Builders of motor drives, welding sets and battery chargers have to turn three-phase mains into DC. They want one closed unit that a fitter bolts to the cabinet's heat sink and cables up with ordinary lugs. The product is a three-phase bridge rectifier module: three phase terminals along one long side, plus and minus along the other. It works in a locked cabinet on an earthed heat sink, with fuses outside it. A failed module is replaced whole.

The maker assembles power semiconductor modules and buys its diode chips finished. Its tools open along one line, without slides.

| Subject | Target or limit |
|---|---|
| Output | 300 A DC, continuous, from 400 V, 50 Hz, with the mounting face at 100 °C |
| Diode junctions | 150 °C at most |
| Blocking voltage | 1600 V, set by the cabinet's surge arresters |
| Fault current | 4.8 kA peak, one 10 ms half sine |
| Isolation, live parts to heat sink | 2500 V AC for one minute |
| Between terminals | 5.5 mm through air, 10 mm along surfaces |
| Heat sink | flat, four M6 bolts on 95 x 53 mm, 5 N·m |
| Cable lugs | M6 for the phases at 5 N·m, M8 for DC at 7 N·m, up to 3 mm thick |
| Space | 120 x 75 mm, 50 mm high with lugs screwed down |
| Mass | 650 g at most |
| Life | 10 years, two cold starts a day, mounting face from −40 to 100 °C |
| Factory cost | €30 at most |
| Volume | 50,000 a year |

## Design

**What 300 A asks of six diodes**

Each diode conducts for a third of the time: 100 A mean, 300/√3 = 173 A rms. Each phase terminal carries 300 × √(2/3) = 245 A rms. The output is 1.35 × 400 = 540 V, or 162 kW. A bought 16 mm glass-passivated chip rated 1600 V and 100 A mean loses 110 W, so six lose 660 W. The copper adds an estimated 20 W. From 100 °C to 150 °C, each chip may use 50 K / 110 W = 0.45 K/W.

**Heat down, voltage held back**

The sink is earthed, so every chip needs an insulator that conducts heat. I put each diode on its own ceramic tile, clad with copper on both faces and soldered to a copper baseplate. Three tiles in front carry the minus rail and three behind carry the plus rail. Each phase strap joins the top of one front diode to the top of one rear diode.

| Choice | Alternative | Why it loses |
|---|---|---|
| Alumina tile, 0.63 mm | Aluminium nitride | Saves about 8 K that the limit doesn't need, at a much higher price |
| Six tiles | One tile under the whole circuit | Solder corners lie 43 mm from the centre instead of 15 mm, so they shear nearly three times as far |
| Soldered copper strap | Sixteen 0.4 mm aluminium bond wires a chip | A 4.8 kA fault heats them by over 300 K, too hot for a soft filling |
| 3 mm baseplate | 5 mm | Adds 117 g and brings the module to 697 g |
| Terminals above the circuit | Terminals beside it | Tile rows 53 mm deep plus 10 and 13 mm nuts make 76 mm, over the 75 mm limit before any wall |

The front diodes are the worst case, because their heat leaves through a 13.5 mm square plate. It spreads to about 17.5 mm square at the ceramic, which then adds 0.63 mm / (24 W/m·K × 306 mm²) = 0.09 K/W. I estimate the whole path at 0.19 K/W, or 21 K.

The tile stands out 2 mm round its foil. Where a rail bends up near a tile's edge, the way round to the baseplate is still about 2.7 mm.

**Silicon between pieces of copper**

Copper grows 14 millionths per kelvin more than silicon. At the chip's edge, 8 mm out, that is 0.011 mm in 100 K, a 22 % shear in 0.05 mm of solder. Molybdenum cuts it to about 3 %. So each chip sits between a 16.5 x 1.2 mm molybdenum carrier on the cathode and a 13.5 x 0.8 mm plate on the anode. The smaller plate stays inside the chip's glassed moat. The carrier's 0.1 mm of solder to the copper still shears 8.25 mm × 12 millionths × 100 K / 0.1 mm = 10 %.

The rails rise in humps between the tiles. The straps and the minus riser have an arch, and each phase riser has a loop, so the plastic case can grow with little pull on the chips.

**Five terminals through a one-way tool**

A folded tab can't pass a narrow slot in the case. The terminals therefore stand upright while the case is lowered over them, and are folded afterwards over loose nuts in open-topped pockets. The pocket stops the nut turning and the tab stops it lifting. The screw squeezes lug and tab against the nut, with no plastic in the clamp.

All strips are 1.5 mm thick, 21 mm wide for DC and 18.5 mm for the phases, which narrow to 15 mm towards the front diodes. Between the notches at the fold they carry 245/(15.5 × 1.5) = 10.5 and 300/(18 × 1.5) = 11.1 A/mm². That is high for a free bar. Each path is short and sheds its heat to the cooled base, the phases' through the diodes, but how hot the tabs and cables get isn't shown and has to be worked out.

Phase tabs at 25.5 mm pitch leave 7 mm of air. Along a flat top the surface path would also be only 7 mm, so barriers stand between the terminals. A phase lug wider than its tab can touch them, with its upper face 4.5 mm above the case top. Barriers 6.8 mm high would leave it 2 × 2.3 + 1.9 = 6.5 mm of surface, so they are 10 mm high.

Past the barriers' outer ends, phase lugs over 20 mm wide would have less than 25.5 − 20 = 5.5 mm of air. The two barriers between the phases therefore go on as fins, 4 mm out from the rear wall. The fins run down to the rim, so the tool still opens along one line.

**Soft below, hard above**

Silicone gel covers the circuit up to 18.5 mm and lets it move. I estimate that it rises 1.5 mm when hot; it has 2.3 mm under the ledges, which are slotted to vent the air.

Gel can't hold a cable's pull. A sleeve hangs from the top round each riser and dips 1.5 mm into the gel. Epoxy 8 mm deep fills it and grips two ears on the riser, so the pull goes into the case.

**A base that soldering bends**

After soldering, the copper base shrinks more than the tiles and its middle draws away from the sink, by an estimated 0.17 mm at most. The cooling face is therefore ground convex first, 0.18 mm between the bolts. The case rim ends 0.6 mm above the middle of that face and still about 0.37 mm above its corners, so only metal touches the sink.

A 5 N·m bolt pulls 5/(0.2 × 0.006) = 4,200 N. Metal bushes carry this past the plastic feet. Each presses on 22 mm² of the copper base, with 190 MPa. Copper softened by the reflow would yield, so its hardness after soldering has to be settled, or the bushes widened.

**Pieces and how they are made**

| Piece | Material | Process | What it asks of the shape |
|---|---|---|---|
| Case | PBT-GF30 V0 | injection moulded round the bushes | draft, no undercuts, even walls |
| Baseplate | copper, nickel plated | blanked, drilled, ground | holes drilled, as only 1.75 mm remains beside them |
| Bush | brass, nickel plated | cold headed | simple round steps |
| Tile | alumina | tape cast and fired | plain flat plate |
| Tile foil | tough-pitch copper | blanked | one thickness, rounded corners |
| Die carrier, die plate | molybdenum, nickel plated | blanked | one thickness, rounded corners |
| Terminals | copper, nickel plated | progressive die | one strip thickness, 1.2 mm inside bends |
| Fills | silicone gel, epoxy | poured | ports, vents, level tops |
| Label | polyester film | die cut | flat wall |

Bought: six chips, twelve solder preforms, three M6 and two M8 nuts, and five screws with captive washers.

**Order of assembly**

1. Bond foils to the tiles. Solder each chip between its molybdenum pieces with a higher-melting solder.
2. Stack base, preforms, tiles, preforms, DC terminals and diodes in a jig. The diode under the plus bridge and the phase terminals slide in from behind. Reflow.
3. Drop the nuts into the case, lower it over the tabs and glue it to the base.
4. Pour and cure the gel, then the epoxy.
5. Fold the tabs, fit the screws, apply the label and test the isolation.

**Check against the brief**

| Target | Verdict |
|---|---|
| 300 A, junctions at 150 °C | To be tested; 121 °C estimated |
| 1600 V blocking | Met by the chip's rating; to be tested after assembly |
| 4.8 kA fault | Copper met: 115,000 A²s warms the 15 x 1.5 mm strap by under 2 K. Chips to be tested |
| 2500 V isolation | To be tested; 3.5 kV peak over 0.63 mm is 5.6 kV/mm |
| Between terminals | Met between the tabs: 7 mm air, over 15 mm surface. Lugs wider than the tabs reduce both. Phase lugs fit up to 22.9 mm wide. One that touches a fin still has 2 × 5 + 1.5 = 11.5 mm over its top and, if the flat palm ends within 16 mm of the screw, 2 × 4.9 + 1.6 = 11.4 mm round its end: met. Lugs with longer palms may be 20 mm wide at most |
| Heat sink | Pattern met: 95 x 53 mm. Pressure under the bushes open; flatness after soldering to be tested |
| Lugs and torque | Under a 3 mm lug, 14 − 7.3 = 6.7 mm of M6 screw reaches the 5.2 mm nut, and 16 − 8 = 8 mm of M8 the 6.8 mm nut: met. Pocket strength to be tested |
| Space | Met as drawn: 108 x 70.5 mm with the fins, 43.5 mm high with 3 mm lugs. The fins end 37.25 mm from the middle of the bolt pattern, so the module also fits a 75 mm space centred on its bolts |
| Mass | Met: 580 g of 650 g |
| Life | Open: 7,300 starts, from as low as −40 °C to about 120 °C at the chips, shear the carriers' solder by up to about 16 %. Its fatigue life has to be worked out, and the joint thickened if that falls short; then to be tested |
| Cost | Not shown: pieces and work have to be costed against €30. Alumina, the thin base and stamped one-piece terminals serve it |
| 50,000 a year | Served by press and mould tools; output to be tested |

A tab stands only about 50 N of lift (estimate), so cables need their own support. Whether the cabinets give it has to be asked of their builders and stays open.

Trade-offs I accept: the terminals are bare, the module isn't hermetic, and it can't be repaired.

design.py (build123d, millimetres) builds the pieces and their assembly, and ends with product, the parts list, where each made piece names the folder of its shop programs. Its other words: bodies: what moves as one, the first standing still; joins: how the copies of a body hold; joints: a tree, each at 0 in the pose drawn; stops: copies that meet at the end of a range; order: each copy with the way it comes from, and how far; show: about six seconds of the product at work; stands: false if it is held, hung or bolted down; mounted: what a wall, door or bench holds; set: formed after fitting; comes_out: pulls right out; part_of: the larger machine; in_place: wound, tied or threaded where it sits; yearly: how many are made in a year; spec: the ratings, loads, sizes and flows of such a product; tools: tool points with their payload.

FILE: design.py
"""Three-phase diode bridge module, 300 A, 1600 V."""
from math import hypot, pi, radians, sqrt, tan
from types import SimpleNamespace

from build123d import *

# Case, its outline measured at the rim
LENGTH, WIDTH, CORNER_R = 108, 66.5, 2.2
DRAFT, FINE_DRAFT = 2, 1
RIM_Z = 0.6                                                 # the rim clears the heat sink at the baseplate's thin corners
FOOT_Z, LEDGE_Z, TOP_Z = 6.6, 22.6, 30
DECK_L = 83.6                                               # between the two ledges
RECESS_X, RECESS_Y, RECESS_R = 40.7, 19.2, 7                # room round each bolt head
EDGE_R, FINE_R = 0.5, 0.3
WALL, THIN_WALL = 2.5, 1.8
GLUE_GAP = 0.3                                              # round the baseplate, takes the adhesive bead
GATE_W, GATE_H, GATE_DRAFT = 2.4, 6, 0.5                    # pad on the rear wall where the gate is cut off
BARRIER_T, BARRIER_H, BARRIER_R = 2.1, 10, 6
BARRIER_L, BARRIER_REACH = 79.8, 31.3
AC_BARRIER_X, DC_BARRIER_X = 13, 5.6
FIN_OUT, FIN_T, FIN_L, FIN_STEP = 4, 2.2, 13, 0.5           # the phase barriers go on past the rear wall, beyond the lugs' palms
PIN_SLOT_L, PIN_SLOT_W, PIN_SLOT_X = 3, 0.8, 47.5
PIN_PITCH, PAIR_PITCH = 3.8, 12
LEDGE_RIB_W, LEDGE_RIB_H, LEDGE_RIB_END, LEDGE_RIB_SLOPE = 2.2, 0.6, 51.3, 35
SIGN_L, SIGN_W, SIGN_H, SIGN_STEM = 4, 0.8, 0.25, 3.4
AC_SIGN_Y, DC_SIGN_Y = 29.6, -29.8
SLOT_PLAY = 0.5
SLEEVE_Z, SLEEVE_WALL, SLEEVE_GAP = 17, 1.6, 2              # a sleeve hangs from the deck round each riser
LEAD_Z, LEAD_H = 27, 1.4                                    # its roof is a funnel to the tab's slot
PORT_W = 6                                                  # filling port under each tab
NUT_PLAY, NUT_FLOAT, NUT_DRAFT = 0.15, 0.3, 0.5             # beside and under each nut
WELL_PLAY = 1

# Baseplate: sits on the heat sink, four M6 bolts on 95 x 53
BASE_L, BASE_W, BASE_R = 105, 63.5, 1.5
BASE_T = 3
CROWN_R = 8000                                              # the cooling face is 0.18 convex between the bolts
BOLT_X, BOLT_Y, BOLT_HOLE = 95, 53, 6.5
BUSH_BORE, BUSH_FLANGE_D, BUSH_FLANGE_T, BUSH_CHAMFER = 6.8, 9.2, 0.4, 0.3
BUSH_D = 8.6
LABEL_L, LABEL_H, LABEL_T, LABEL_Z = 50, 15, 0.1, 16

# Terminals: M6 for lugs with a 6.4 hole, M8 for lugs with an 8.4 hole; reach is from screw to riser
AC = SimpleNamespace(d=6, pitch=1, hole=6.4, width=18.5, reach=10.5, clip=0.8,
                     head_af=10, head_h=4, head_face=9.2, cross=5.6, cross_w=1.1, cross_depth=3,
                     washer_d=14, washer_t=1.2, spring_d=9.9, spring_t=1.6,
                     shank=5.3, washer_bore=5.5,            # the thread is rolled with the washers on
                     sleeve_l=23.5, sleeve_w=6,             # inside
                     length=14, nut_af=10, nut_h=5.2)       # screw length and ISO 4032 nut
DC = SimpleNamespace(d=8, pitch=1.25, hole=8.4, width=21, reach=11.8, clip=1.8,
                     head_af=14, head_h=5.5, head_face=12, cross=7.8, cross_w=1.4, cross_depth=4,
                     washer_d=18, washer_t=1.5, spring_d=12.7, spring_t=2,
                     shank=7.1, washer_bore=7.4,            # the thread is rolled with the washers on
                     sleeve_l=24.5, sleeve_w=3.9,           # inside
                     length=16, nut_af=13, nut_h=6.8)       # screw length and ISO 4032 nut
HEX_FACE, HEX_CHAMFER = 0.92, 30                            # a hexagon's bearing face, as a share of its width
PHASE_PITCH, AC_Y, DC_X, DC_Y = 25.5, 16, 25, -17.5
STRIP_T, FOLD_R, TAB_NOSE = 1.5, 1.5, 10                    # the plated tab folds over one thickness
BEND_R = 1.2                                                # bends made in the die, before plating
HOLE_STRETCH = 1.2                                          # the oblong hole finds the nut after folding
NOTCH, NOTCH_L, NOTCH_R, NOTCH_Z = 1.5, 5, 0.75, 27.7       # the tab folds between these notches

# Circuit: minus row in front, plus row behind, each diode on a tile of its own
MINUS_Y, PLUS_Y, PLUS_DIE_Y = -16.5, 10.5, 8.5
RAIL_W, PAD_L, HUMP_RISE = DC.width, 19.5, 1.8              # a rail is three pads with humps between them
FOIL_T, FOIL_STEP = 0.3, 0.5                                # the foil stands out round the pad
TILE_T, TILE_MARGIN, TILE_R = 0.63, 2, 1                    # the ceramic isolates the baseplate
SOLDER_T = 0.2                                              # under and over each clad tile
DIE, DIE_T, MOAT_W, MOAT_H = 16, 0.4, 0.7, 0.1
PLATE, PLATE_T, PLATE_R = 13.5, 0.8, 0.8                    # molybdenum on the anode, inside the moat
CARRIER, CARRIER_T = 16.5, 1.2                              # molybdenum behind the whole cathode
ARCH_RISE, ARCH_Y, ARCH_Z = 3.1, -2.3, 14.5                 # expansion bends of the straps and the minus riser
LOOP_OUT, LOOP_Z = 2.3, 14                                  # relief loop of the AC risers
STRAP_W, STRAP_SHOULDER_Y = 15, 3                           # narrower where it feeds one diode only
JOG_Z, JOG_L = 7.5, 3                                       # the minus riser steps forward from its rail
BRIDGE_Z = 15.5                                             # plus terminal over the first strap
EAR, EAR_L, EAR_Z = 1, 3, 22.5                              # the epoxy grips two ears on each riser
GEL_Z, EPOXY_Z = 18.5, 26.5                                 # levels when cold

FOIL_L, FOIL_W = PAD_L + 2 * FOIL_STEP, RAIL_W + 2 * FOIL_STEP
TILE_Z = BASE_T + SOLDER_T + FOIL_T
RAIL_Z = TILE_Z + TILE_T + FOIL_T + SOLDER_T
STACK_Z = RAIL_Z + STRIP_T
STRAP_Z = STACK_Z + CARRIER_T + DIE_T + PLATE_T
TAB_Z = TOP_Z + STRIP_T
MID_R, FOLD_MID_R = BEND_R + STRIP_T / 2, FOLD_R + STRIP_T / 2
DECK = Plane.XY.offset(TOP_Z)
ON_FLOOR = (Align.CENTER, Align.CENTER, Align.MIN)

PHASE_X = [-PHASE_PITCH, 0, PHASE_PITCH]
AC_AT = [Pos(x, AC_Y) for x in PHASE_X]
PLUS_AT, MINUS_AT = DC_AT = [Pos(-DC_X, DC_Y), Pos(DC_X, DC_Y) * Rot(Z=-90)]
BOLTS = GridLocations(BOLT_X, BOLT_Y, 2, 2).locations
ROWS = [(AC, AC_AT), (DC, DC_AT)]
TILES = [Pos(x, y, TILE_Z) for y in (MINUS_Y, PLUS_Y) for x in PHASE_X]
FOILS = [at * Pos(Z=z) for z in (-FOIL_T, TILE_T) for at in TILES]
PREFORMS = [at * Pos(Z=z) for z in (-FOIL_T - SOLDER_T, TILE_T + FOIL_T) for at in TILES]
# anode down on the minus rail, cathode down on the plus rail
CARRIERS = [*[Pos(x, MINUS_Y, STRAP_Z) * Rot(X=180) for x in PHASE_X], *[Pos(x, PLUS_DIE_Y, STACK_Z) for x in PHASE_X]]
DIES = [at * Pos(Z=CARRIER_T + DIE_T / 2) for at in CARRIERS]
PLATES = [at * Pos(Z=CARRIER_T + DIE_T) for at in CARRIERS]
LABEL_AT = Pos(0, (LABEL_Z - RIM_Z) * tan(radians(DRAFT)) - WIDTH / 2, LABEL_Z) * Rot(X=90 - DRAFT)
AC_HEAD_TURNS, DC_HEAD_TURNS = [80, 85, 105], [120, 15]

# Centre lines of the terminals, from the foot up, measured from each terminal's screw
ARCH = [(-ARCH_RISE, 0), (0, ARCH_RISE), (ARCH_RISE, 0)]
STRAP_MID, RAIL_MID = STRAP_Z + STRIP_T / 2, RAIL_Z + STRIP_T / 2
RAIL = [(x + along, RAIL_MID + rise) for x in PHASE_X
        for along, rise in ((-PHASE_PITCH / 2, HUMP_RISE), (-PAD_L / 2, 0), (PAD_L / 2, 0))]
AC_LOOP = [(AC.reach + LOOP_OUT, STRAP_MID), (AC.reach + LOOP_OUT, LOOP_Z), (AC.reach, LOOP_Z + LOOP_OUT)]
AC_PATH = [(MINUS_Y - CARRIER / 2 - AC_Y, STRAP_MID),
           *[(ARCH_Y - AC_Y + along, STRAP_MID + rise) for along, rise in ARCH], *AC_LOOP]
MINUS_ARCH = [(DC.reach - rise, ARCH_Z + along) for along, rise in ARCH]
MINUS_RAIL = [*[(x - DC_X, z) for x, z in RAIL[1:-1]], (DC.reach, RAIL_MID)]
PLUS_PATH = [(PLUS_Y + RAIL_W / 2 - DC_Y, BRIDGE_Z), (DC.reach, BRIDGE_Z)]
LEG_PATH = [(0, BRIDGE_Z), (RAIL[0][0] + DC_X, BRIDGE_Z), *[(x + DC_X, z) for x, z in RAIL]]


def tier(length, top, wall=0, thin=0):
    """One storey of the case, recessed round the bolts; set in by its walls, the room inside it."""
    with BuildPart() as block:
        with BuildSketch(Plane.XY.offset(RIM_Z)) as plan:
            Rectangle(length - 2 * wall, WIDTH - 2 * wall)
            with GridLocations(2 * RECESS_X + WIDTH, 2 * RECESS_Y + WIDTH, 2, 2):
                RectangleRounded(WIDTH + 2 * thin, WIDTH + 2 * thin, RECESS_R + thin, mode=Mode.SUBTRACT)
            fillet([v for axis in (Axis.X, Axis.Y) for end in (0, -1) for v in plan.vertices().group_by(axis)[end]], CORNER_R)
        extrude(amount=top - RIM_Z, taper=DRAFT)
        fillet(block.edges().group_by(Axis.Z)[-1], EDGE_R)
    return block.part


def foot_blends():
    """The coves where the recessed walls meet the feet."""
    lean = (FOOT_Z + 2 * EDGE_R - RIM_Z) * tan(radians(DRAFT))
    with BuildPart() as blends:
        with Locations((0, 0, FOOT_Z)):
            Box(LENGTH - 2 * CORNER_R, WIDTH - 2 * CORNER_R, 4 * EDGE_R)
        with BuildSketch(Plane.XY.offset(FOOT_Z)), GridLocations(2 * RECESS_X + WIDTH, 2 * RECESS_Y + WIDTH, 2, 2):
            RectangleRounded(WIDTH + 2 * lean, WIDTH + 2 * lean, RECESS_R + lean)
        extrude(amount=2 * EDGE_R, mode=Mode.SUBTRACT)
        fillet(blends.edges().filter_by(Plane.XY).filter_by(lambda e: e.is_interior), EDGE_R)
    return blends.part


def sleeve_section(size, z, offset):
    y = size.reach - STRIP_T / 2 - SLEEVE_GAP + size.sleeve_w / 2
    with BuildSketch(Plane((0, y, z))) as section:
        Rectangle(size.sleeve_l + 2 * offset, size.sleeve_w + 2 * offset)
    return section.sketch


def sleeve(size):
    """Outside and hollow of the sleeve that dips into the gel and holds the epoxy round a riser"""
    lean = (LEAD_Z - SLEEVE_Z) * tan(radians(FINE_DRAFT))
    with BuildPart() as outside:
        loft([sleeve_section(size, SLEEVE_Z, SLEEVE_WALL - lean), sleeve_section(size, TOP_Z, SLEEVE_WALL)], ruled=True)
    with BuildSketch(Plane((0, size.reach, LEAD_Z + LEAD_H))) as slot:
        Rectangle(size.width + SLOT_PLAY, STRIP_T + SLOT_PLAY)
    with BuildPart() as hollow:
        loft([sleeve_section(size, SLEEVE_Z, lean), sleeve_section(size, LEAD_Z, 0), slot.sketch], ruled=True)
    return outside.part, hollow.part


def case_room():
    """The hollow of the case, with the sleeves of the risers and the seat of the baseplate"""
    tiers = [tier(LENGTH, LEDGE_Z - THIN_WALL, WALL, THIN_WALL), tier(DECK_L, TOP_Z - WALL, WALL, THIN_WALL)]
    outsides, hollows = zip(*[[at * shape for shape in sleeve(size)] for size, places in ROWS for at in places])
    with BuildPart() as room:
        add(tiers)
        add(outsides, mode=Mode.SUBTRACT)
        add(hollows)
        with BuildSketch():
            RectangleRounded(BASE_L + 2 * GLUE_GAP, BASE_W + 2 * GLUE_GAP, BASE_R + GLUE_GAP)
        extrude(amount=BASE_T, taper=FINE_DRAFT)
    return room.part


def barrier(length, both_ends):
    """A creepage barrier along x from 0, rounded at its far end or at both."""
    with BuildPart() as rib:
        with BuildSketch():
            Rectangle(length, BARRIER_T, align=(Align.MIN, Align.CENTER))
        extrude(amount=BARRIER_H, taper=FINE_DRAFT)
        ends = rib.edges().group_by(Axis.Z)[-1].filter_by(Axis.Y).sort_by(Axis.X)
        fillet(ends if both_ends else ends[-1], BARRIER_R)
    return rib.part


def barriers():
    """The long barrier between the AC and DC rows, with two cross barriers to each side."""
    long, cross = barrier(BARRIER_L, True), barrier(BARRIER_REACH, False)
    with BuildPart() as ribs:
        with Locations((-BARRIER_L / 2, 0)):
            add(long)
        for x, turn in ((AC_BARRIER_X, 90), (DC_BARRIER_X, -90)):
            with GridLocations(2 * x, 0, 2, 1):
                add(cross, rotation=(0, 0, turn))
        fillet(ribs.edges().filter_by(lambda e: e.is_interior), EDGE_R)
        crests = ribs.faces().filter_by(lambda f: f.normal_at().Z > 0.5).edges()
        flanks = ribs.faces().filter_by(lambda f: abs(f.normal_at().Z) < 0.5).edges()
        fillet([e for e in crests if e in flanks and e.center().Z > BARRIER_H / 2], FINE_R)
    return ribs.part


def phase_fins():
    """The outer ends of the phase barriers; they run down to the rim, so they leave no undercut."""
    with BuildPart() as ends:
        with BuildSketch(Plane.XY.offset(RIM_Z)):
            with GridLocations(2 * AC_BARRIER_X, 0, 2, 1), Locations((0, WIDTH / 2 + FIN_OUT)):
                Rectangle(FIN_T, FIN_L, align=(Align.CENTER, Align.MAX))
        extrude(amount=TOP_Z + BARRIER_H - FIN_STEP - RIM_Z, taper=GATE_DRAFT)
        fillet(ends.edges().group_by(Axis.Z)[-1].group_by(Axis.Y)[-1], CORNER_R)
    return ends.part


def nut_room(size, wall=0):
    """Nut pocket and blind screw well or, with a wall, the boss round them"""
    well = size.length - size.spring_t - size.washer_t - STRIP_T + WELL_PLAY
    with BuildPart() as room:
        with BuildSketch(DECK):
            RegularPolygon(size.nut_af / 2 + NUT_PLAY + wall, 6, major_radius=False)
        extrude(amount=size.nut_h + NUT_FLOAT + wall, taper=NUT_DRAFT)
        with BuildSketch(DECK):
            Circle((size.d + WELL_PLAY) / 2 + wall)
        extrude(amount=well + wall, taper=FINE_DRAFT)
        mirror(about=DECK, mode=Mode.REPLACE)
    return room.part


def tab_slot(size):
    """The slot for an upright tab, with the rounded edge that the tab is folded over and the filling port."""
    gap = STRIP_T + SLOT_PLAY
    with BuildPart() as slot:
        with BuildSketch(Plane.YZ):
            with Locations((size.reach - gap / 2, TOP_Z)):
                Rectangle(gap, TOP_Z - LEAD_Z, align=(Align.MIN, Align.MAX))
                Rectangle(FOLD_R, FOLD_R, align=Align.MAX)
                Circle(FOLD_R, align=Align.MAX, mode=Mode.SUBTRACT)
        extrude(amount=(size.width + SLOT_PLAY) / 2, both=True)
        with Locations((0, size.reach, LEAD_Z)):
            Box(PORT_W, SLEEVE_GAP + STRIP_T / 2, TOP_Z - LEAD_Z, align=(Align.CENTER, Align.MAX, Align.MIN))
    return slot.part


def make_case():
    tiers, room, ribs = [tier(LENGTH, LEDGE_Z), tier(DECK_L, TOP_Z), foot_blends()], case_room(), barriers()
    fins = phase_fins()
    seats = [(places, nut_room(size, THIN_WALL), [nut_room(size), tab_slot(size)]) for size, places in ROWS]
    with BuildPart() as case:
        with BuildSketch(Plane.XY.offset(RIM_Z)):                           # feet
            RectangleRounded(LENGTH, WIDTH, CORNER_R)
        extrude(amount=FOOT_Z - RIM_Z, taper=DRAFT)
        fillet(case.edges().group_by(Axis.Z)[-1], EDGE_R)
        for storey in tiers:
            add(storey)
        with Locations(DECK):
            add(ribs)
        fillet(case.faces().filter_by_position(Axis.Z, TOP_Z - 0.01, TOP_Z + 0.01)[0].inner_wires().edges(), FINE_R)
        with BuildSketch(Plane((0, WIDTH / 2, RIM_Z))):                     # gate pad
            Rectangle(GATE_W, WALL, align=(Align.CENTER, Align.MAX))
        extrude(amount=GATE_H, taper=GATE_DRAFT)
        add(fins)
        add(room, mode=Mode.SUBTRACT)
        with Locations(BOLTS):                                              # room of the moulded-in bushes
            Hole(BUSH_D / 2)
        for places, boss, hollows in seats:
            with Locations(places):
                add(boss)
                add(hollows, mode=Mode.SUBTRACT)
        with BuildSketch(Plane.XY.offset(LEDGE_Z)):                         # empty pin slots: they vent the air over the gel
            with GridLocations(2 * PIN_SLOT_X, PAIR_PITCH, 2, 3), GridLocations(0, PIN_PITCH, 1, 2):
                Rectangle(PIN_SLOT_L, PIN_SLOT_W)
        extrude(amount=-THIN_WALL, mode=Mode.SUBTRACT)
        with BuildSketch(Plane.XY.offset(LEDGE_Z)):                         # ribs between the pairs of slots
            with GridLocations(0, PAIR_PITCH, 1, 2):
                Rectangle(2 * LEDGE_RIB_END, LEDGE_RIB_W)
            Rectangle(DECK_L - WALL, WIDTH, mode=Mode.SUBTRACT)
        extrude(amount=LEDGE_RIB_H, taper=LEDGE_RIB_SLOPE)
        with BuildSketch(DECK):                                             # raised polarity signs
            with BuildLine():
                for x in PHASE_X:
                    for side in (-1, 1):
                        SagittaArc((x, AC_SIGN_Y), (x + side * SIGN_L / 2, AC_SIGN_Y), SIGN_W / 2)
            trace(line_width=SIGN_W)
            with Locations((-DC_X, DC_SIGN_Y), (DC_X, DC_SIGN_Y)):
                Rectangle(SIGN_L, SIGN_W)
            with Locations((-DC_X, DC_SIGN_Y)):
                Rectangle(SIGN_W, SIGN_STEM)
        extrude(amount=SIGN_H)
    return case.part


def plate(length, width, radius, thickness):
    with BuildPart() as flat:
        with BuildSketch():
            RectangleRounded(length, width, radius)
        extrude(amount=thickness)
    return flat.part


def crown_z(r):
    """Height of the cooling face at r from its middle."""
    return CROWN_R - sqrt(CROWN_R ** 2 - r ** 2)


def make_baseplate():
    """Drawn as ground: soldering the tiles on draws most of the crown back, and the bolts pull the rest flat."""
    reach = hypot(BASE_L, BASE_W) / 2
    with BuildPart() as base:
        with BuildSketch():
            RectangleRounded(BASE_L, BASE_W, BASE_R)
        extrude(amount=BASE_T)
        with BuildSketch(Plane.XZ):
            with BuildLine():
                crown = TangentArc((0, 0), (reach, crown_z(reach)), tangent=(1, 0))
                Polyline(crown @ 1, (reach, BASE_T), (0, BASE_T), (0, 0))
            make_face()
        revolve(axis=Axis.Z, mode=Mode.INTERSECT)
        with Locations(BOLTS):
            Hole(BOLT_HOLE / 2)
    return base.part


def make_bush():
    """Moulded into the foot, it takes the bolt's load to the baseplate; its knurl is drawn plain"""
    with BuildPart() as bush:
        Cylinder(BUSH_D / 2, FOOT_Z - BASE_T, align=ON_FLOOR)
        with Locations((0, 0, FOOT_Z - BASE_T)):
            Cylinder(BUSH_FLANGE_D / 2, BUSH_FLANGE_T, align=ON_FLOOR)
        Hole(BUSH_BORE / 2)
        chamfer(bush.edges().group_by(Axis.Z)[-1].sort_by(SortBy.RADIUS)[0], BUSH_CHAMFER)
    return bush.part


def make_tile():
    return plate(FOIL_L + 2 * TILE_MARGIN, FOIL_W + 2 * TILE_MARGIN, TILE_R, TILE_T)


def make_tile_foil():
    return plate(FOIL_L, FOIL_W, TILE_R, FOIL_T)


def make_solder_preform():
    return plate(FOIL_L, FOIL_W, TILE_R, SOLDER_T)


def make_die_carrier():
    return plate(CARRIER, CARRIER, PLATE_R, CARRIER_T)


def make_die_plate():
    return plate(PLATE, PLATE, PLATE_R, PLATE_T)


def make_diode_die():
    """Anode up, with the glassed moat round it"""
    with BuildPart() as die:
        Box(DIE, DIE, DIE_T)
        with BuildSketch(Plane.XY.offset(DIE_T / 2)):
            Rectangle(DIE, DIE)
            Rectangle(DIE - 2 * MOAT_W, DIE - 2 * MOAT_W, mode=Mode.SUBTRACT)
        extrude(amount=-MOAT_H, mode=Mode.SUBTRACT)
    return die.part


def bent_strip(plane, path, width, fold=()):
    with BuildPart() as strip:
        with BuildSketch(plane):
            with BuildLine():
                FilletPolyline(path, radius=MID_R)
                if fold:
                    FilletPolyline(path[-1], *fold, radius=FOLD_MID_R)
            trace(line_width=STRIP_T)
        extrude(amount=width / 2, both=True)
    return strip.part


def upright_hole_z(size):
    """Height of a tab's hole before the tab is folded."""
    return TOP_Z - FOLD_R + FOLD_MID_R * pi / 2 + size.reach - FOLD_MID_R


def terminal(size, path, folded):
    """A strip along path, its riser, and the tab: folded over the nut, or upright as stamped."""
    riser = Plane.XZ.offset(-size.reach)
    if folded:
        tab = Plane.XY.offset(TOP_Z + STRIP_T / 2)
        top, fold = NOTCH_Z, [(size.reach, tab.origin.Z), (-TAB_NOSE, tab.origin.Z)]
    else:
        tab = Plane((0, size.reach, upright_hole_z(size)), x_dir=(1, 0, 0), z_dir=(0, 1, 0))
        top, fold = tab.origin.Z + TAB_NOSE, []
    strip = bent_strip(Plane.YZ, [*path, (size.reach, top)], size.width, fold)
    with BuildPart() as piece:
        add(strip)
        with BuildSketch(tab):
            SlotOverall(size.hole + HOLE_STRETCH, size.hole, rotation=90)
            with GridLocations(size.width, 0, 2, 1):
                with Locations((0, -TAB_NOSE)):                             # clipped corners
                    RegularPolygon(size.clip, 4)
                with Locations((0, size.reach - FOLD_MID_R - NOTCH_R + NOTCH_L / 2)):
                    RectangleRounded(2 * NOTCH, NOTCH_L, NOTCH_R)
        extrude(amount=STRIP_T, both=True, mode=Mode.SUBTRACT)
        with BuildSketch(riser), GridLocations(size.width, 0, 2, 1), Locations((0, NOTCH_Z + NOTCH_L / 2)):
            RectangleRounded(2 * NOTCH, NOTCH_L, NOTCH_R)
        extrude(amount=STRIP_T, both=True, mode=Mode.SUBTRACT)
        with BuildSketch(riser), GridLocations(size.width, 0, 2, 1), Locations((0, EAR_Z)):
            RectangleRounded(2 * EAR, EAR_L, NOTCH_R)
        extrude(amount=STRIP_T / 2, both=True)
    return piece.part


def make_ac_terminal(folded=True):
    """Its foot is the phase strap on one plus and one minus diode. A free span and a loop keep the case's growth off them."""
    strip = terminal(AC, AC_PATH, folded)
    with BuildPart() as piece:
        add(strip)
        with BuildSketch(), Locations((0, STRAP_SHOULDER_Y - AC_Y)), GridLocations(STRAP_W + AC.width, 0, 2, 1):
            RectangleRounded(AC.width, WIDTH, NOTCH_R, align=(Align.CENTER, Align.MAX))
        extrude(amount=ARCH_Z, mode=Mode.SUBTRACT)
    return piece.part


def make_minus_terminal(folded=True):
    """Its foot is the minus rail, which carries three diodes and lies back from the front wall."""
    strip = terminal(DC, [(DC.reach, JOG_Z), *MINUS_ARCH], folded)
    rail = bent_strip(Plane.YZ.offset(DC_Y - MINUS_Y), [*MINUS_RAIL, (DC.reach, JOG_Z + JOG_L)], RAIL_W)
    with BuildPart() as piece:
        add([strip, rail])
    return piece.part


def make_plus_terminal(folded=True):
    """Its foot is the plus rail, whose end rises and turns back as a bridge over the first phase strap."""
    strip = terminal(DC, PLUS_PATH, folded)
    rail = bent_strip(Plane.XZ.offset(DC_Y - PLUS_Y), LEG_PATH, RAIL_W)
    with BuildPart() as piece:
        add([strip, rail])
        crotch = (-DC.width / 2, PLUS_Y - RAIL_W / 2 - DC_Y, BRIDGE_Z)
        fillet(piece.edges().sort_by_distance(crotch)[0], NOTCH_R)
    return piece.part


def make_gel_fill():
    """It covers the circuit and the mouths of the sleeves, and swells into the vented air above it"""
    room = case_room()
    wetted = [(TILES, make_tile()), (FOILS, make_tile_foil()), (PREFORMS, make_solder_preform()),
              (CARRIERS, make_die_carrier()), (PLATES, make_die_plate()), (DIES, make_diode_die()),
              (AC_AT, make_ac_terminal()), ([PLUS_AT], make_plus_terminal()), ([MINUS_AT], make_minus_terminal()),
              *[(places, nut_room(size, THIN_WALL)) for size, places in ROWS]]
    with BuildPart() as fill:
        with Locations((0, 0, BASE_T)):
            Box(LENGTH, WIDTH, GEL_Z - BASE_T, align=ON_FLOOR)
        add(room, mode=Mode.INTERSECT)
        for places, piece in wetted:
            with Locations(places):
                add(piece, mode=Mode.SUBTRACT)
    return fill.part


def make_epoxy_fill(size):
    """Cast on the gel inside a sleeve, it seals the riser in and ties it to the case"""
    hollow, riser = sleeve(size)[1], terminal(size, [(0, BRIDGE_Z), (size.reach, BRIDGE_Z)], False)
    with BuildPart() as fill:
        with Locations((0, 0, GEL_Z)):
            Box(LENGTH, WIDTH, EPOXY_Z - GEL_Z, align=ON_FLOOR)
        add(hollow, mode=Mode.INTERSECT)
        add(riser, mode=Mode.SUBTRACT)
    return fill.part


def make_label():
    with BuildPart() as label:
        Box(LABEL_L, LABEL_H, LABEL_T, align=ON_FLOOR)
    return label.part


def hexagon(across, height, top_face):
    """A screw head or nut, its corners chamfered."""
    foot, top, out = HEX_FACE * across / 2, top_face / 2, across / 4
    drop = out * tan(radians(HEX_CHAMFER))
    with BuildPart() as block:
        with BuildSketch():
            RegularPolygon(across / 2, 6, major_radius=False)
        extrude(amount=height)
        with BuildSketch(Plane.XZ):
            Polygon((0, 0), (foot, 0), (foot + out, drop), (top + out, height - drop), (top, height), (0, height), align=None)
        revolve(axis=Axis.Z, mode=Mode.INTERSECT)
    return block.part


def neck(size):
    """Length of the plain shank on which both washers are captive."""
    return size.spring_t + size.washer_t + size.pitch


def make_screw(size):
    head = hexagon(size.head_af, size.head_h, size.head_face)
    with BuildPart() as screw:
        with Locations((0, 0, -size.length)):
            Cylinder(size.d / 2, size.length - neck(size), align=ON_FLOOR)
            Cylinder(size.shank / 2, size.length, align=ON_FLOOR)
        chamfer(screw.edges().sort_by(Axis.Z)[0], size.pitch / 2)
        add(head)
        with BuildPart(mode=Mode.SUBTRACT):                                 # cross recess
            with BuildSketch() as cross:
                Rectangle(size.head_af, size.cross_w)
                Rectangle(size.cross_w, size.head_af)
                fillet(cross.vertices().sort_by_distance((0, 0))[:4], 1.5 * size.cross_w)
            extrude(amount=size.head_h)
            with Locations((0, 0, size.head_h - size.cross_depth)):
                Cone(size.cross_w * 0.8, size.cross / 2, size.cross_depth, align=ON_FLOOR, mode=Mode.INTERSECT)
    return screw.part


def make_nut(size):
    block = hexagon(size.nut_af, size.nut_h, HEX_FACE * size.nut_af)
    with BuildPart() as nut:
        add(block)
        Hole(size.d / 2)
    return nut.part


def make_washer(size):
    with BuildPart() as washer:
        Cylinder(size.washer_d / 2, size.washer_t, align=ON_FLOOR)
        Hole(size.washer_bore / 2)
    return washer.part


def make_spring_washer(size):
    """Pressed flat under the tightened screw."""
    with BuildPart() as washer:
        Cylinder(size.spring_d / 2, size.spring_t, align=ON_FLOOR)
        Hole(size.washer_bore / 2)
        with Locations(Location((0, -size.spring_d / 2, size.spring_t / 2), (0, 30, 0))):
            Box(size.spring_t / 4, size.spring_d / 2, 4 * size.spring_t, mode=Mode.SUBTRACT)
    return washer.part


if __name__ == "__main__":
    bush, tile, foil, die_plate, die = make_bush(), make_tile(), make_tile_foil(), make_die_plate(), make_diode_die()
    preform, carrier, ac_terminal = make_solder_preform(), make_die_carrier(), make_ac_terminal()
    ac_tabs = [at * Pos(Z=TAB_Z) * Rot(Z=turn) for at, turn in zip(AC_AT, AC_HEAD_TURNS)]
    dc_tabs = [at * Pos(Z=TAB_Z) * Rot(Z=turn) for at, turn in zip(DC_AT, DC_HEAD_TURNS)]
    assembly = Compound(children=[
        Location() * make_baseplate(),  # Baseplate-1
        Location() * make_case(),  # Case-1
        *[at * Pos(Z=BASE_T) * bush for at in BOLTS],  # Bush
        *[at * tile for at in TILES],  # Tile
        *[at * foil for at in FOILS],  # Tile foil
        *[at * preform for at in PREFORMS],  # Solder preform
        *[at * carrier for at in CARRIERS],  # Die carrier
        *[at * die_plate for at in PLATES],  # Die plate
        *[at * die for at in DIES],  # Diode die
        *[at * ac_terminal for at in AC_AT],  # AC terminal
        PLUS_AT * make_plus_terminal(),  # Plus terminal-1
        MINUS_AT * make_minus_terminal(),  # Minus terminal-1
        Location() * make_gel_fill(),  # Gel fill-1
        *[at * make_epoxy_fill(AC) for at in AC_AT],  # AC epoxy fill
        *[at * make_epoxy_fill(DC) for at in DC_AT],  # DC epoxy fill
        *[at * Pos(Z=TOP_Z - AC.nut_h) * make_nut(AC) for at in AC_AT],  # AC nut
        *[at * Pos(Z=TOP_Z - DC.nut_h) * make_nut(DC) for at in DC_AT],  # DC nut
        *[at * make_washer(AC) for at in ac_tabs],  # AC washer
        *[at * make_washer(DC) for at in dc_tabs],  # DC washer
        *[at * Pos(Z=AC.washer_t) * make_spring_washer(AC) for at in ac_tabs],  # AC spring washer
        *[at * Pos(Z=DC.washer_t) * make_spring_washer(DC) for at in dc_tabs],  # DC spring washer
        *[at * Pos(Z=AC.washer_t + AC.spring_t) * make_screw(AC) for at in ac_tabs],  # AC screw
        *[at * Pos(Z=DC.washer_t + DC.spring_t) * make_screw(DC) for at in dc_tabs],  # DC screw
        LABEL_AT * make_label(),  # Label-1
    ])


def copies(name, last, first=1):
    return [f"{name}-{n}" for n in range(first, last + 1)]


def from_above(names, travel=60):
    return {"put": names, "from": [0, 0, 1], "travel": travel}


def from_behind(names):
    return {"put": names, "path": [[0, 0, 1], [0, 60, 0]]}


# name, kind, number, sizes, place and terminal of each pole
POLES = [*[(f"L{n}", "AC", n, AC, at, f"AC terminal-{n}") for n, at in enumerate(AC_AT, 1)],
         ("plus", "DC", 1, DC, PLUS_AT, "Plus terminal-1"), ("minus", "DC", 2, DC, MINUS_AT, "Minus terminal-1")]
RAILS = ["Minus terminal-1", "Plus terminal-1"]


def hardware(kind, size):
    plated = {"material": "steel", "finish": "nickel"}
    thread = {"male": True, "d": size.d, "pitch": size.pitch, "from": [0, 0, -neck(size)], "to": [0, 0, -size.length]}
    sems = (f"cross-recessed hexagon head screw M{size.d}x{size.length}, {size.head_af} across flats, "
            f"with captive spring lock washer and plain washer {size.washer_d} x {size.washer_t}")
    return {f"{kind} screw": {"bought": sems, "threads": [thread], **plated},
            f"{kind} spring washer": {"bought": sems, **plated, "material": "spring steel"},
            f"{kind} washer": {"bought": sems, **plated},
            f"{kind} nut": {"bought": f"ISO4032 M{size.d}"}}


def turns_out(size):
    """Degrees from tight until the screw leaves its nut."""
    return round(360 * (size.length - size.spring_t - size.washer_t - STRIP_T) / size.pitch)


product = {
    "name": "Three-phase bridge rectifier module, 300 A, 1600 V",
    "yearly": 50000,
    "pieces": {
        "Baseplate": {"folder": "baseplate", "material": "copper ETP", "finish": "nickel"},
        "Case": {"folder": "case", "material": "PBT-GF30 V0", "finish": "black plastic"},
        "Bush": {"folder": "bush", "material": "brass C260", "finish": "nickel"},
        "Tile": {"folder": "tile", "material": "ceramic Al2O3"},
        "Tile foil": {"folder": "tile_foil", "material": "copper ETP", "finish": "copper"},
        "Solder preform": {"bought": f"solder preform SnAg3.5 with spacer mesh, {FOIL_L:g} x {FOIL_W:g} x {SOLDER_T}",
                           "material": "tin", "finish": "tin", "grams": 0.67},
        "Die carrier": {"folder": "die_carrier", "material": "molybdenum", "finish": "nickel"},
        "Die plate": {"folder": "die_plate", "material": "molybdenum", "finish": "nickel"},
        "Diode die": {"bought": "glass-passivated rectifier diode chip 16 x 16, 1600 V, 100 A mean, 110 W loss",
                      "material": "crystal silicon", "finish": "dark grey", "grams": 0.24},
        "AC terminal": {"folder": "ac_terminal", "material": "copper ETP", "finish": "nickel", "set": True},
        "Plus terminal": {"folder": "plus_terminal", "material": "copper ETP", "finish": "nickel", "set": True},
        "Minus terminal": {"folder": "minus_terminal", "material": "copper ETP", "finish": "nickel", "set": True},
        "Gel fill": {"folder": "gel_fill", "material": "silicone gel", "finish": "clear"},
        "AC epoxy fill": {"folder": "ac_epoxy_fill", "material": "cast epoxy", "finish": "black plastic"},
        "DC epoxy fill": {"folder": "dc_epoxy_fill", "material": "cast epoxy", "finish": "black plastic"},
        "Label": {"folder": "label", "material": "polyester film", "finish": "#d8d8de plastic"},
        **hardware("AC", AC), **hardware("DC", DC),
    },
    "bodies": {"module": ["Baseplate-1", "Case-1"],
               **{f"{pole} screw": [f"{kind} {part}-{n}" for part in ("screw", "spring washer", "washer")]
                  for pole, kind, n, *_ in POLES}},
    "joins": [
        # direct copper bond at 1070 C: the filler is the copper-oxygen eutectic that melts on the tough-pitch foil
        *[[f"Tile foil-{n + 1}", f"Tile-{n % 6 + 1}", "braze"] for n in range(12)],
        *[[f"Solder preform-{n}", f"Tile foil-{n}", "solder"] for n in range(1, 13)],
        *[[name, "Baseplate-1", "solder"] for name in copies("Solder preform", 6)],
        *[[f"Solder preform-{n + 7}", RAILS[n // 3], "solder"] for n in range(6)],
        # the solder in a die stack is 0.05 thick on the silicon, 0.1 on the copper, and is drawn as touching faces
        *[[f"Diode die-{n}", f"Die {part}-{n}", "solder"] for n in range(1, 7) for part in ("carrier", "plate")],
        *[[name, "Minus terminal-1", "solder"] for name in copies("Die plate", 3)],
        *[[name, "Plus terminal-1", "solder"] for name in copies("Die carrier", 6, 4)],
        *[[f"AC terminal-{n}", name, "solder"] for n in (1, 2, 3) for name in (f"Die carrier-{n}", f"Die plate-{n + 3}")],
        *[["Case-1", name, "overmould"] for name in copies("Bush", 4)],
        ["Case-1", "Baseplate-1", "glue"],                                              # bead of neutral-curing (alkoxy) silicone adhesive
        # the fills cling to all that they wet, with no glue of their own
        ["Gel fill-1", "Case-1", "glue"],
        *[[f"{kind} epoxy fill-{n}", other, "glue"] for _, kind, n, _, _, name in POLES for other in ("Case-1", name)],
        ["Label-1", "Case-1", "glue"],
    ],
    "joints": [{"name": pole, "type": "screw", "on": "module", "moves": f"{pole} screw", "at": [at.position.X, at.position.Y, TAB_Z],
                "axis": [0, 0, 1], "pitch": size.pitch, "range": [0, turns_out(size)], "comes_out": True}
               for pole, _, _, size, at, _ in POLES],
    "stops": [{"joint": pole, "at": 0, "between": [f"{kind} washer-{n}", name]} for pole, kind, n, _, _, name in POLES],
    "order": [
        *[{"group": f"substrate {n}", "steps": [{"put": [f"Tile foil-{n}"]}, from_above([f"Tile-{n}"]),
                                                from_above([f"Tile foil-{n + 6}"])]} for n in range(1, 7)],
        # each die is soldered between its carrier and plate first, with a higher-melting solder
        *[{"group": f"diode {n}", "steps": [{"put": [f"Die {low}-{n}"]}, from_above([f"Diode die-{n}"]), from_above([f"Die {high}-{n}"])]}
          for row, low, high in (((1, 2, 3), "plate", "carrier"), ((4, 5, 6), "carrier", "plate")) for n in row],
        # a split jig, pinned in the bolt holes, places tiles, diodes and upright tabs for the second, cooler reflow
        {"put": ["Baseplate-1"]},
        from_above(copies("Solder preform", 6)),
        *[from_above([f"@substrate {n}"]) for n in range(1, 7)],
        from_above(copies("Solder preform", 12, 7)),
        from_above(RAILS),
        *[from_above([f"@diode {n}"]) for n in (1, 2, 3, 5, 6)],
        from_behind(["@diode 4"]),
        from_behind(copies("AC terminal", 3)),
        # the case is moulded round the bushes, not pushed onto them
        {"group": "housing", "steps": [{"put": copies("Bush", 4)}, from_above(["Case-1"]),
                                       from_above(copies("AC nut", 3) + copies("DC nut", 2))]},
        # the tabs stand upright here and are folded over the nuts after potting
        from_above(["@housing"]),                                                       # centred by pins through the bushes
        {"put": ["Gel fill-1"], "in_place": "poured"},
        {"put": copies("AC epoxy fill", 3) + copies("DC epoxy fill", 2), "in_place": "poured"},
        *[from_above([f"{kind} {part}-{n}" for part in ("screw", "spring washer", "washer")], 25) for _, kind, n, *_ in POLES],
        {"put": ["Label-1"], "from": [0, -1, 0], "travel": 10},
    ],
    "show": [{"move": {pole: share * turns_out(size) for pole, kind, _, size, *_ in POLES if kind == row}, "seconds": 1.5}
             for share in (0.5, 0) for row in ("AC", "DC")],
    "stands": False,
    "mounted": ["Baseplate-1"],
    "part_of": "drive or welder cabinet with an earthed heat sink",
    "spec": {
        # the loss is 660 W in the dies and 20 W in the copper
        # ka is the 10 ms surge; the fuses are outside, and the mounting bolts earth the baseplate
        "volts": 400, "reverse_volts": 1600, "amps": 300, "hz": 50, "ka": 4.8, "bil_kv": 4, "watts_lost": 680,
        "cooling": "baseplate on a heat sink", "ip": 0, "grams": 580, "celsius": [-40, 125],
        "size": [LENGTH, WIDTH + FIN_OUT, TAB_Z + DC.washer_t + DC.spring_t + DC.head_h],
        # a tab is no lug itself: a lug of this size is screwed down onto it
        "mates": [["Baseplate-1", "heat sink face, four M6 on 95 x 53"],
                  *[[name, f"lug M{size.d}", [at.position.X, at.position.Y, TOP_Z], [0, 0, 1]] for *_, size, at, name in POLES]],
        "loads": [{"joint": "L2", "newton_metres": 5}, {"joint": "plus", "newton_metres": 7},
                  {"on": "Bush-1", "newtons": 4200, "way": [0, 0, -1]}],                # an M6 bolt at 5 N m
        "swap": {"pull": [0, 0, 1], "grip": "Case-1", "release": "five terminal screws and four mounting bolts", "live": False, "tools": True},
    },
}
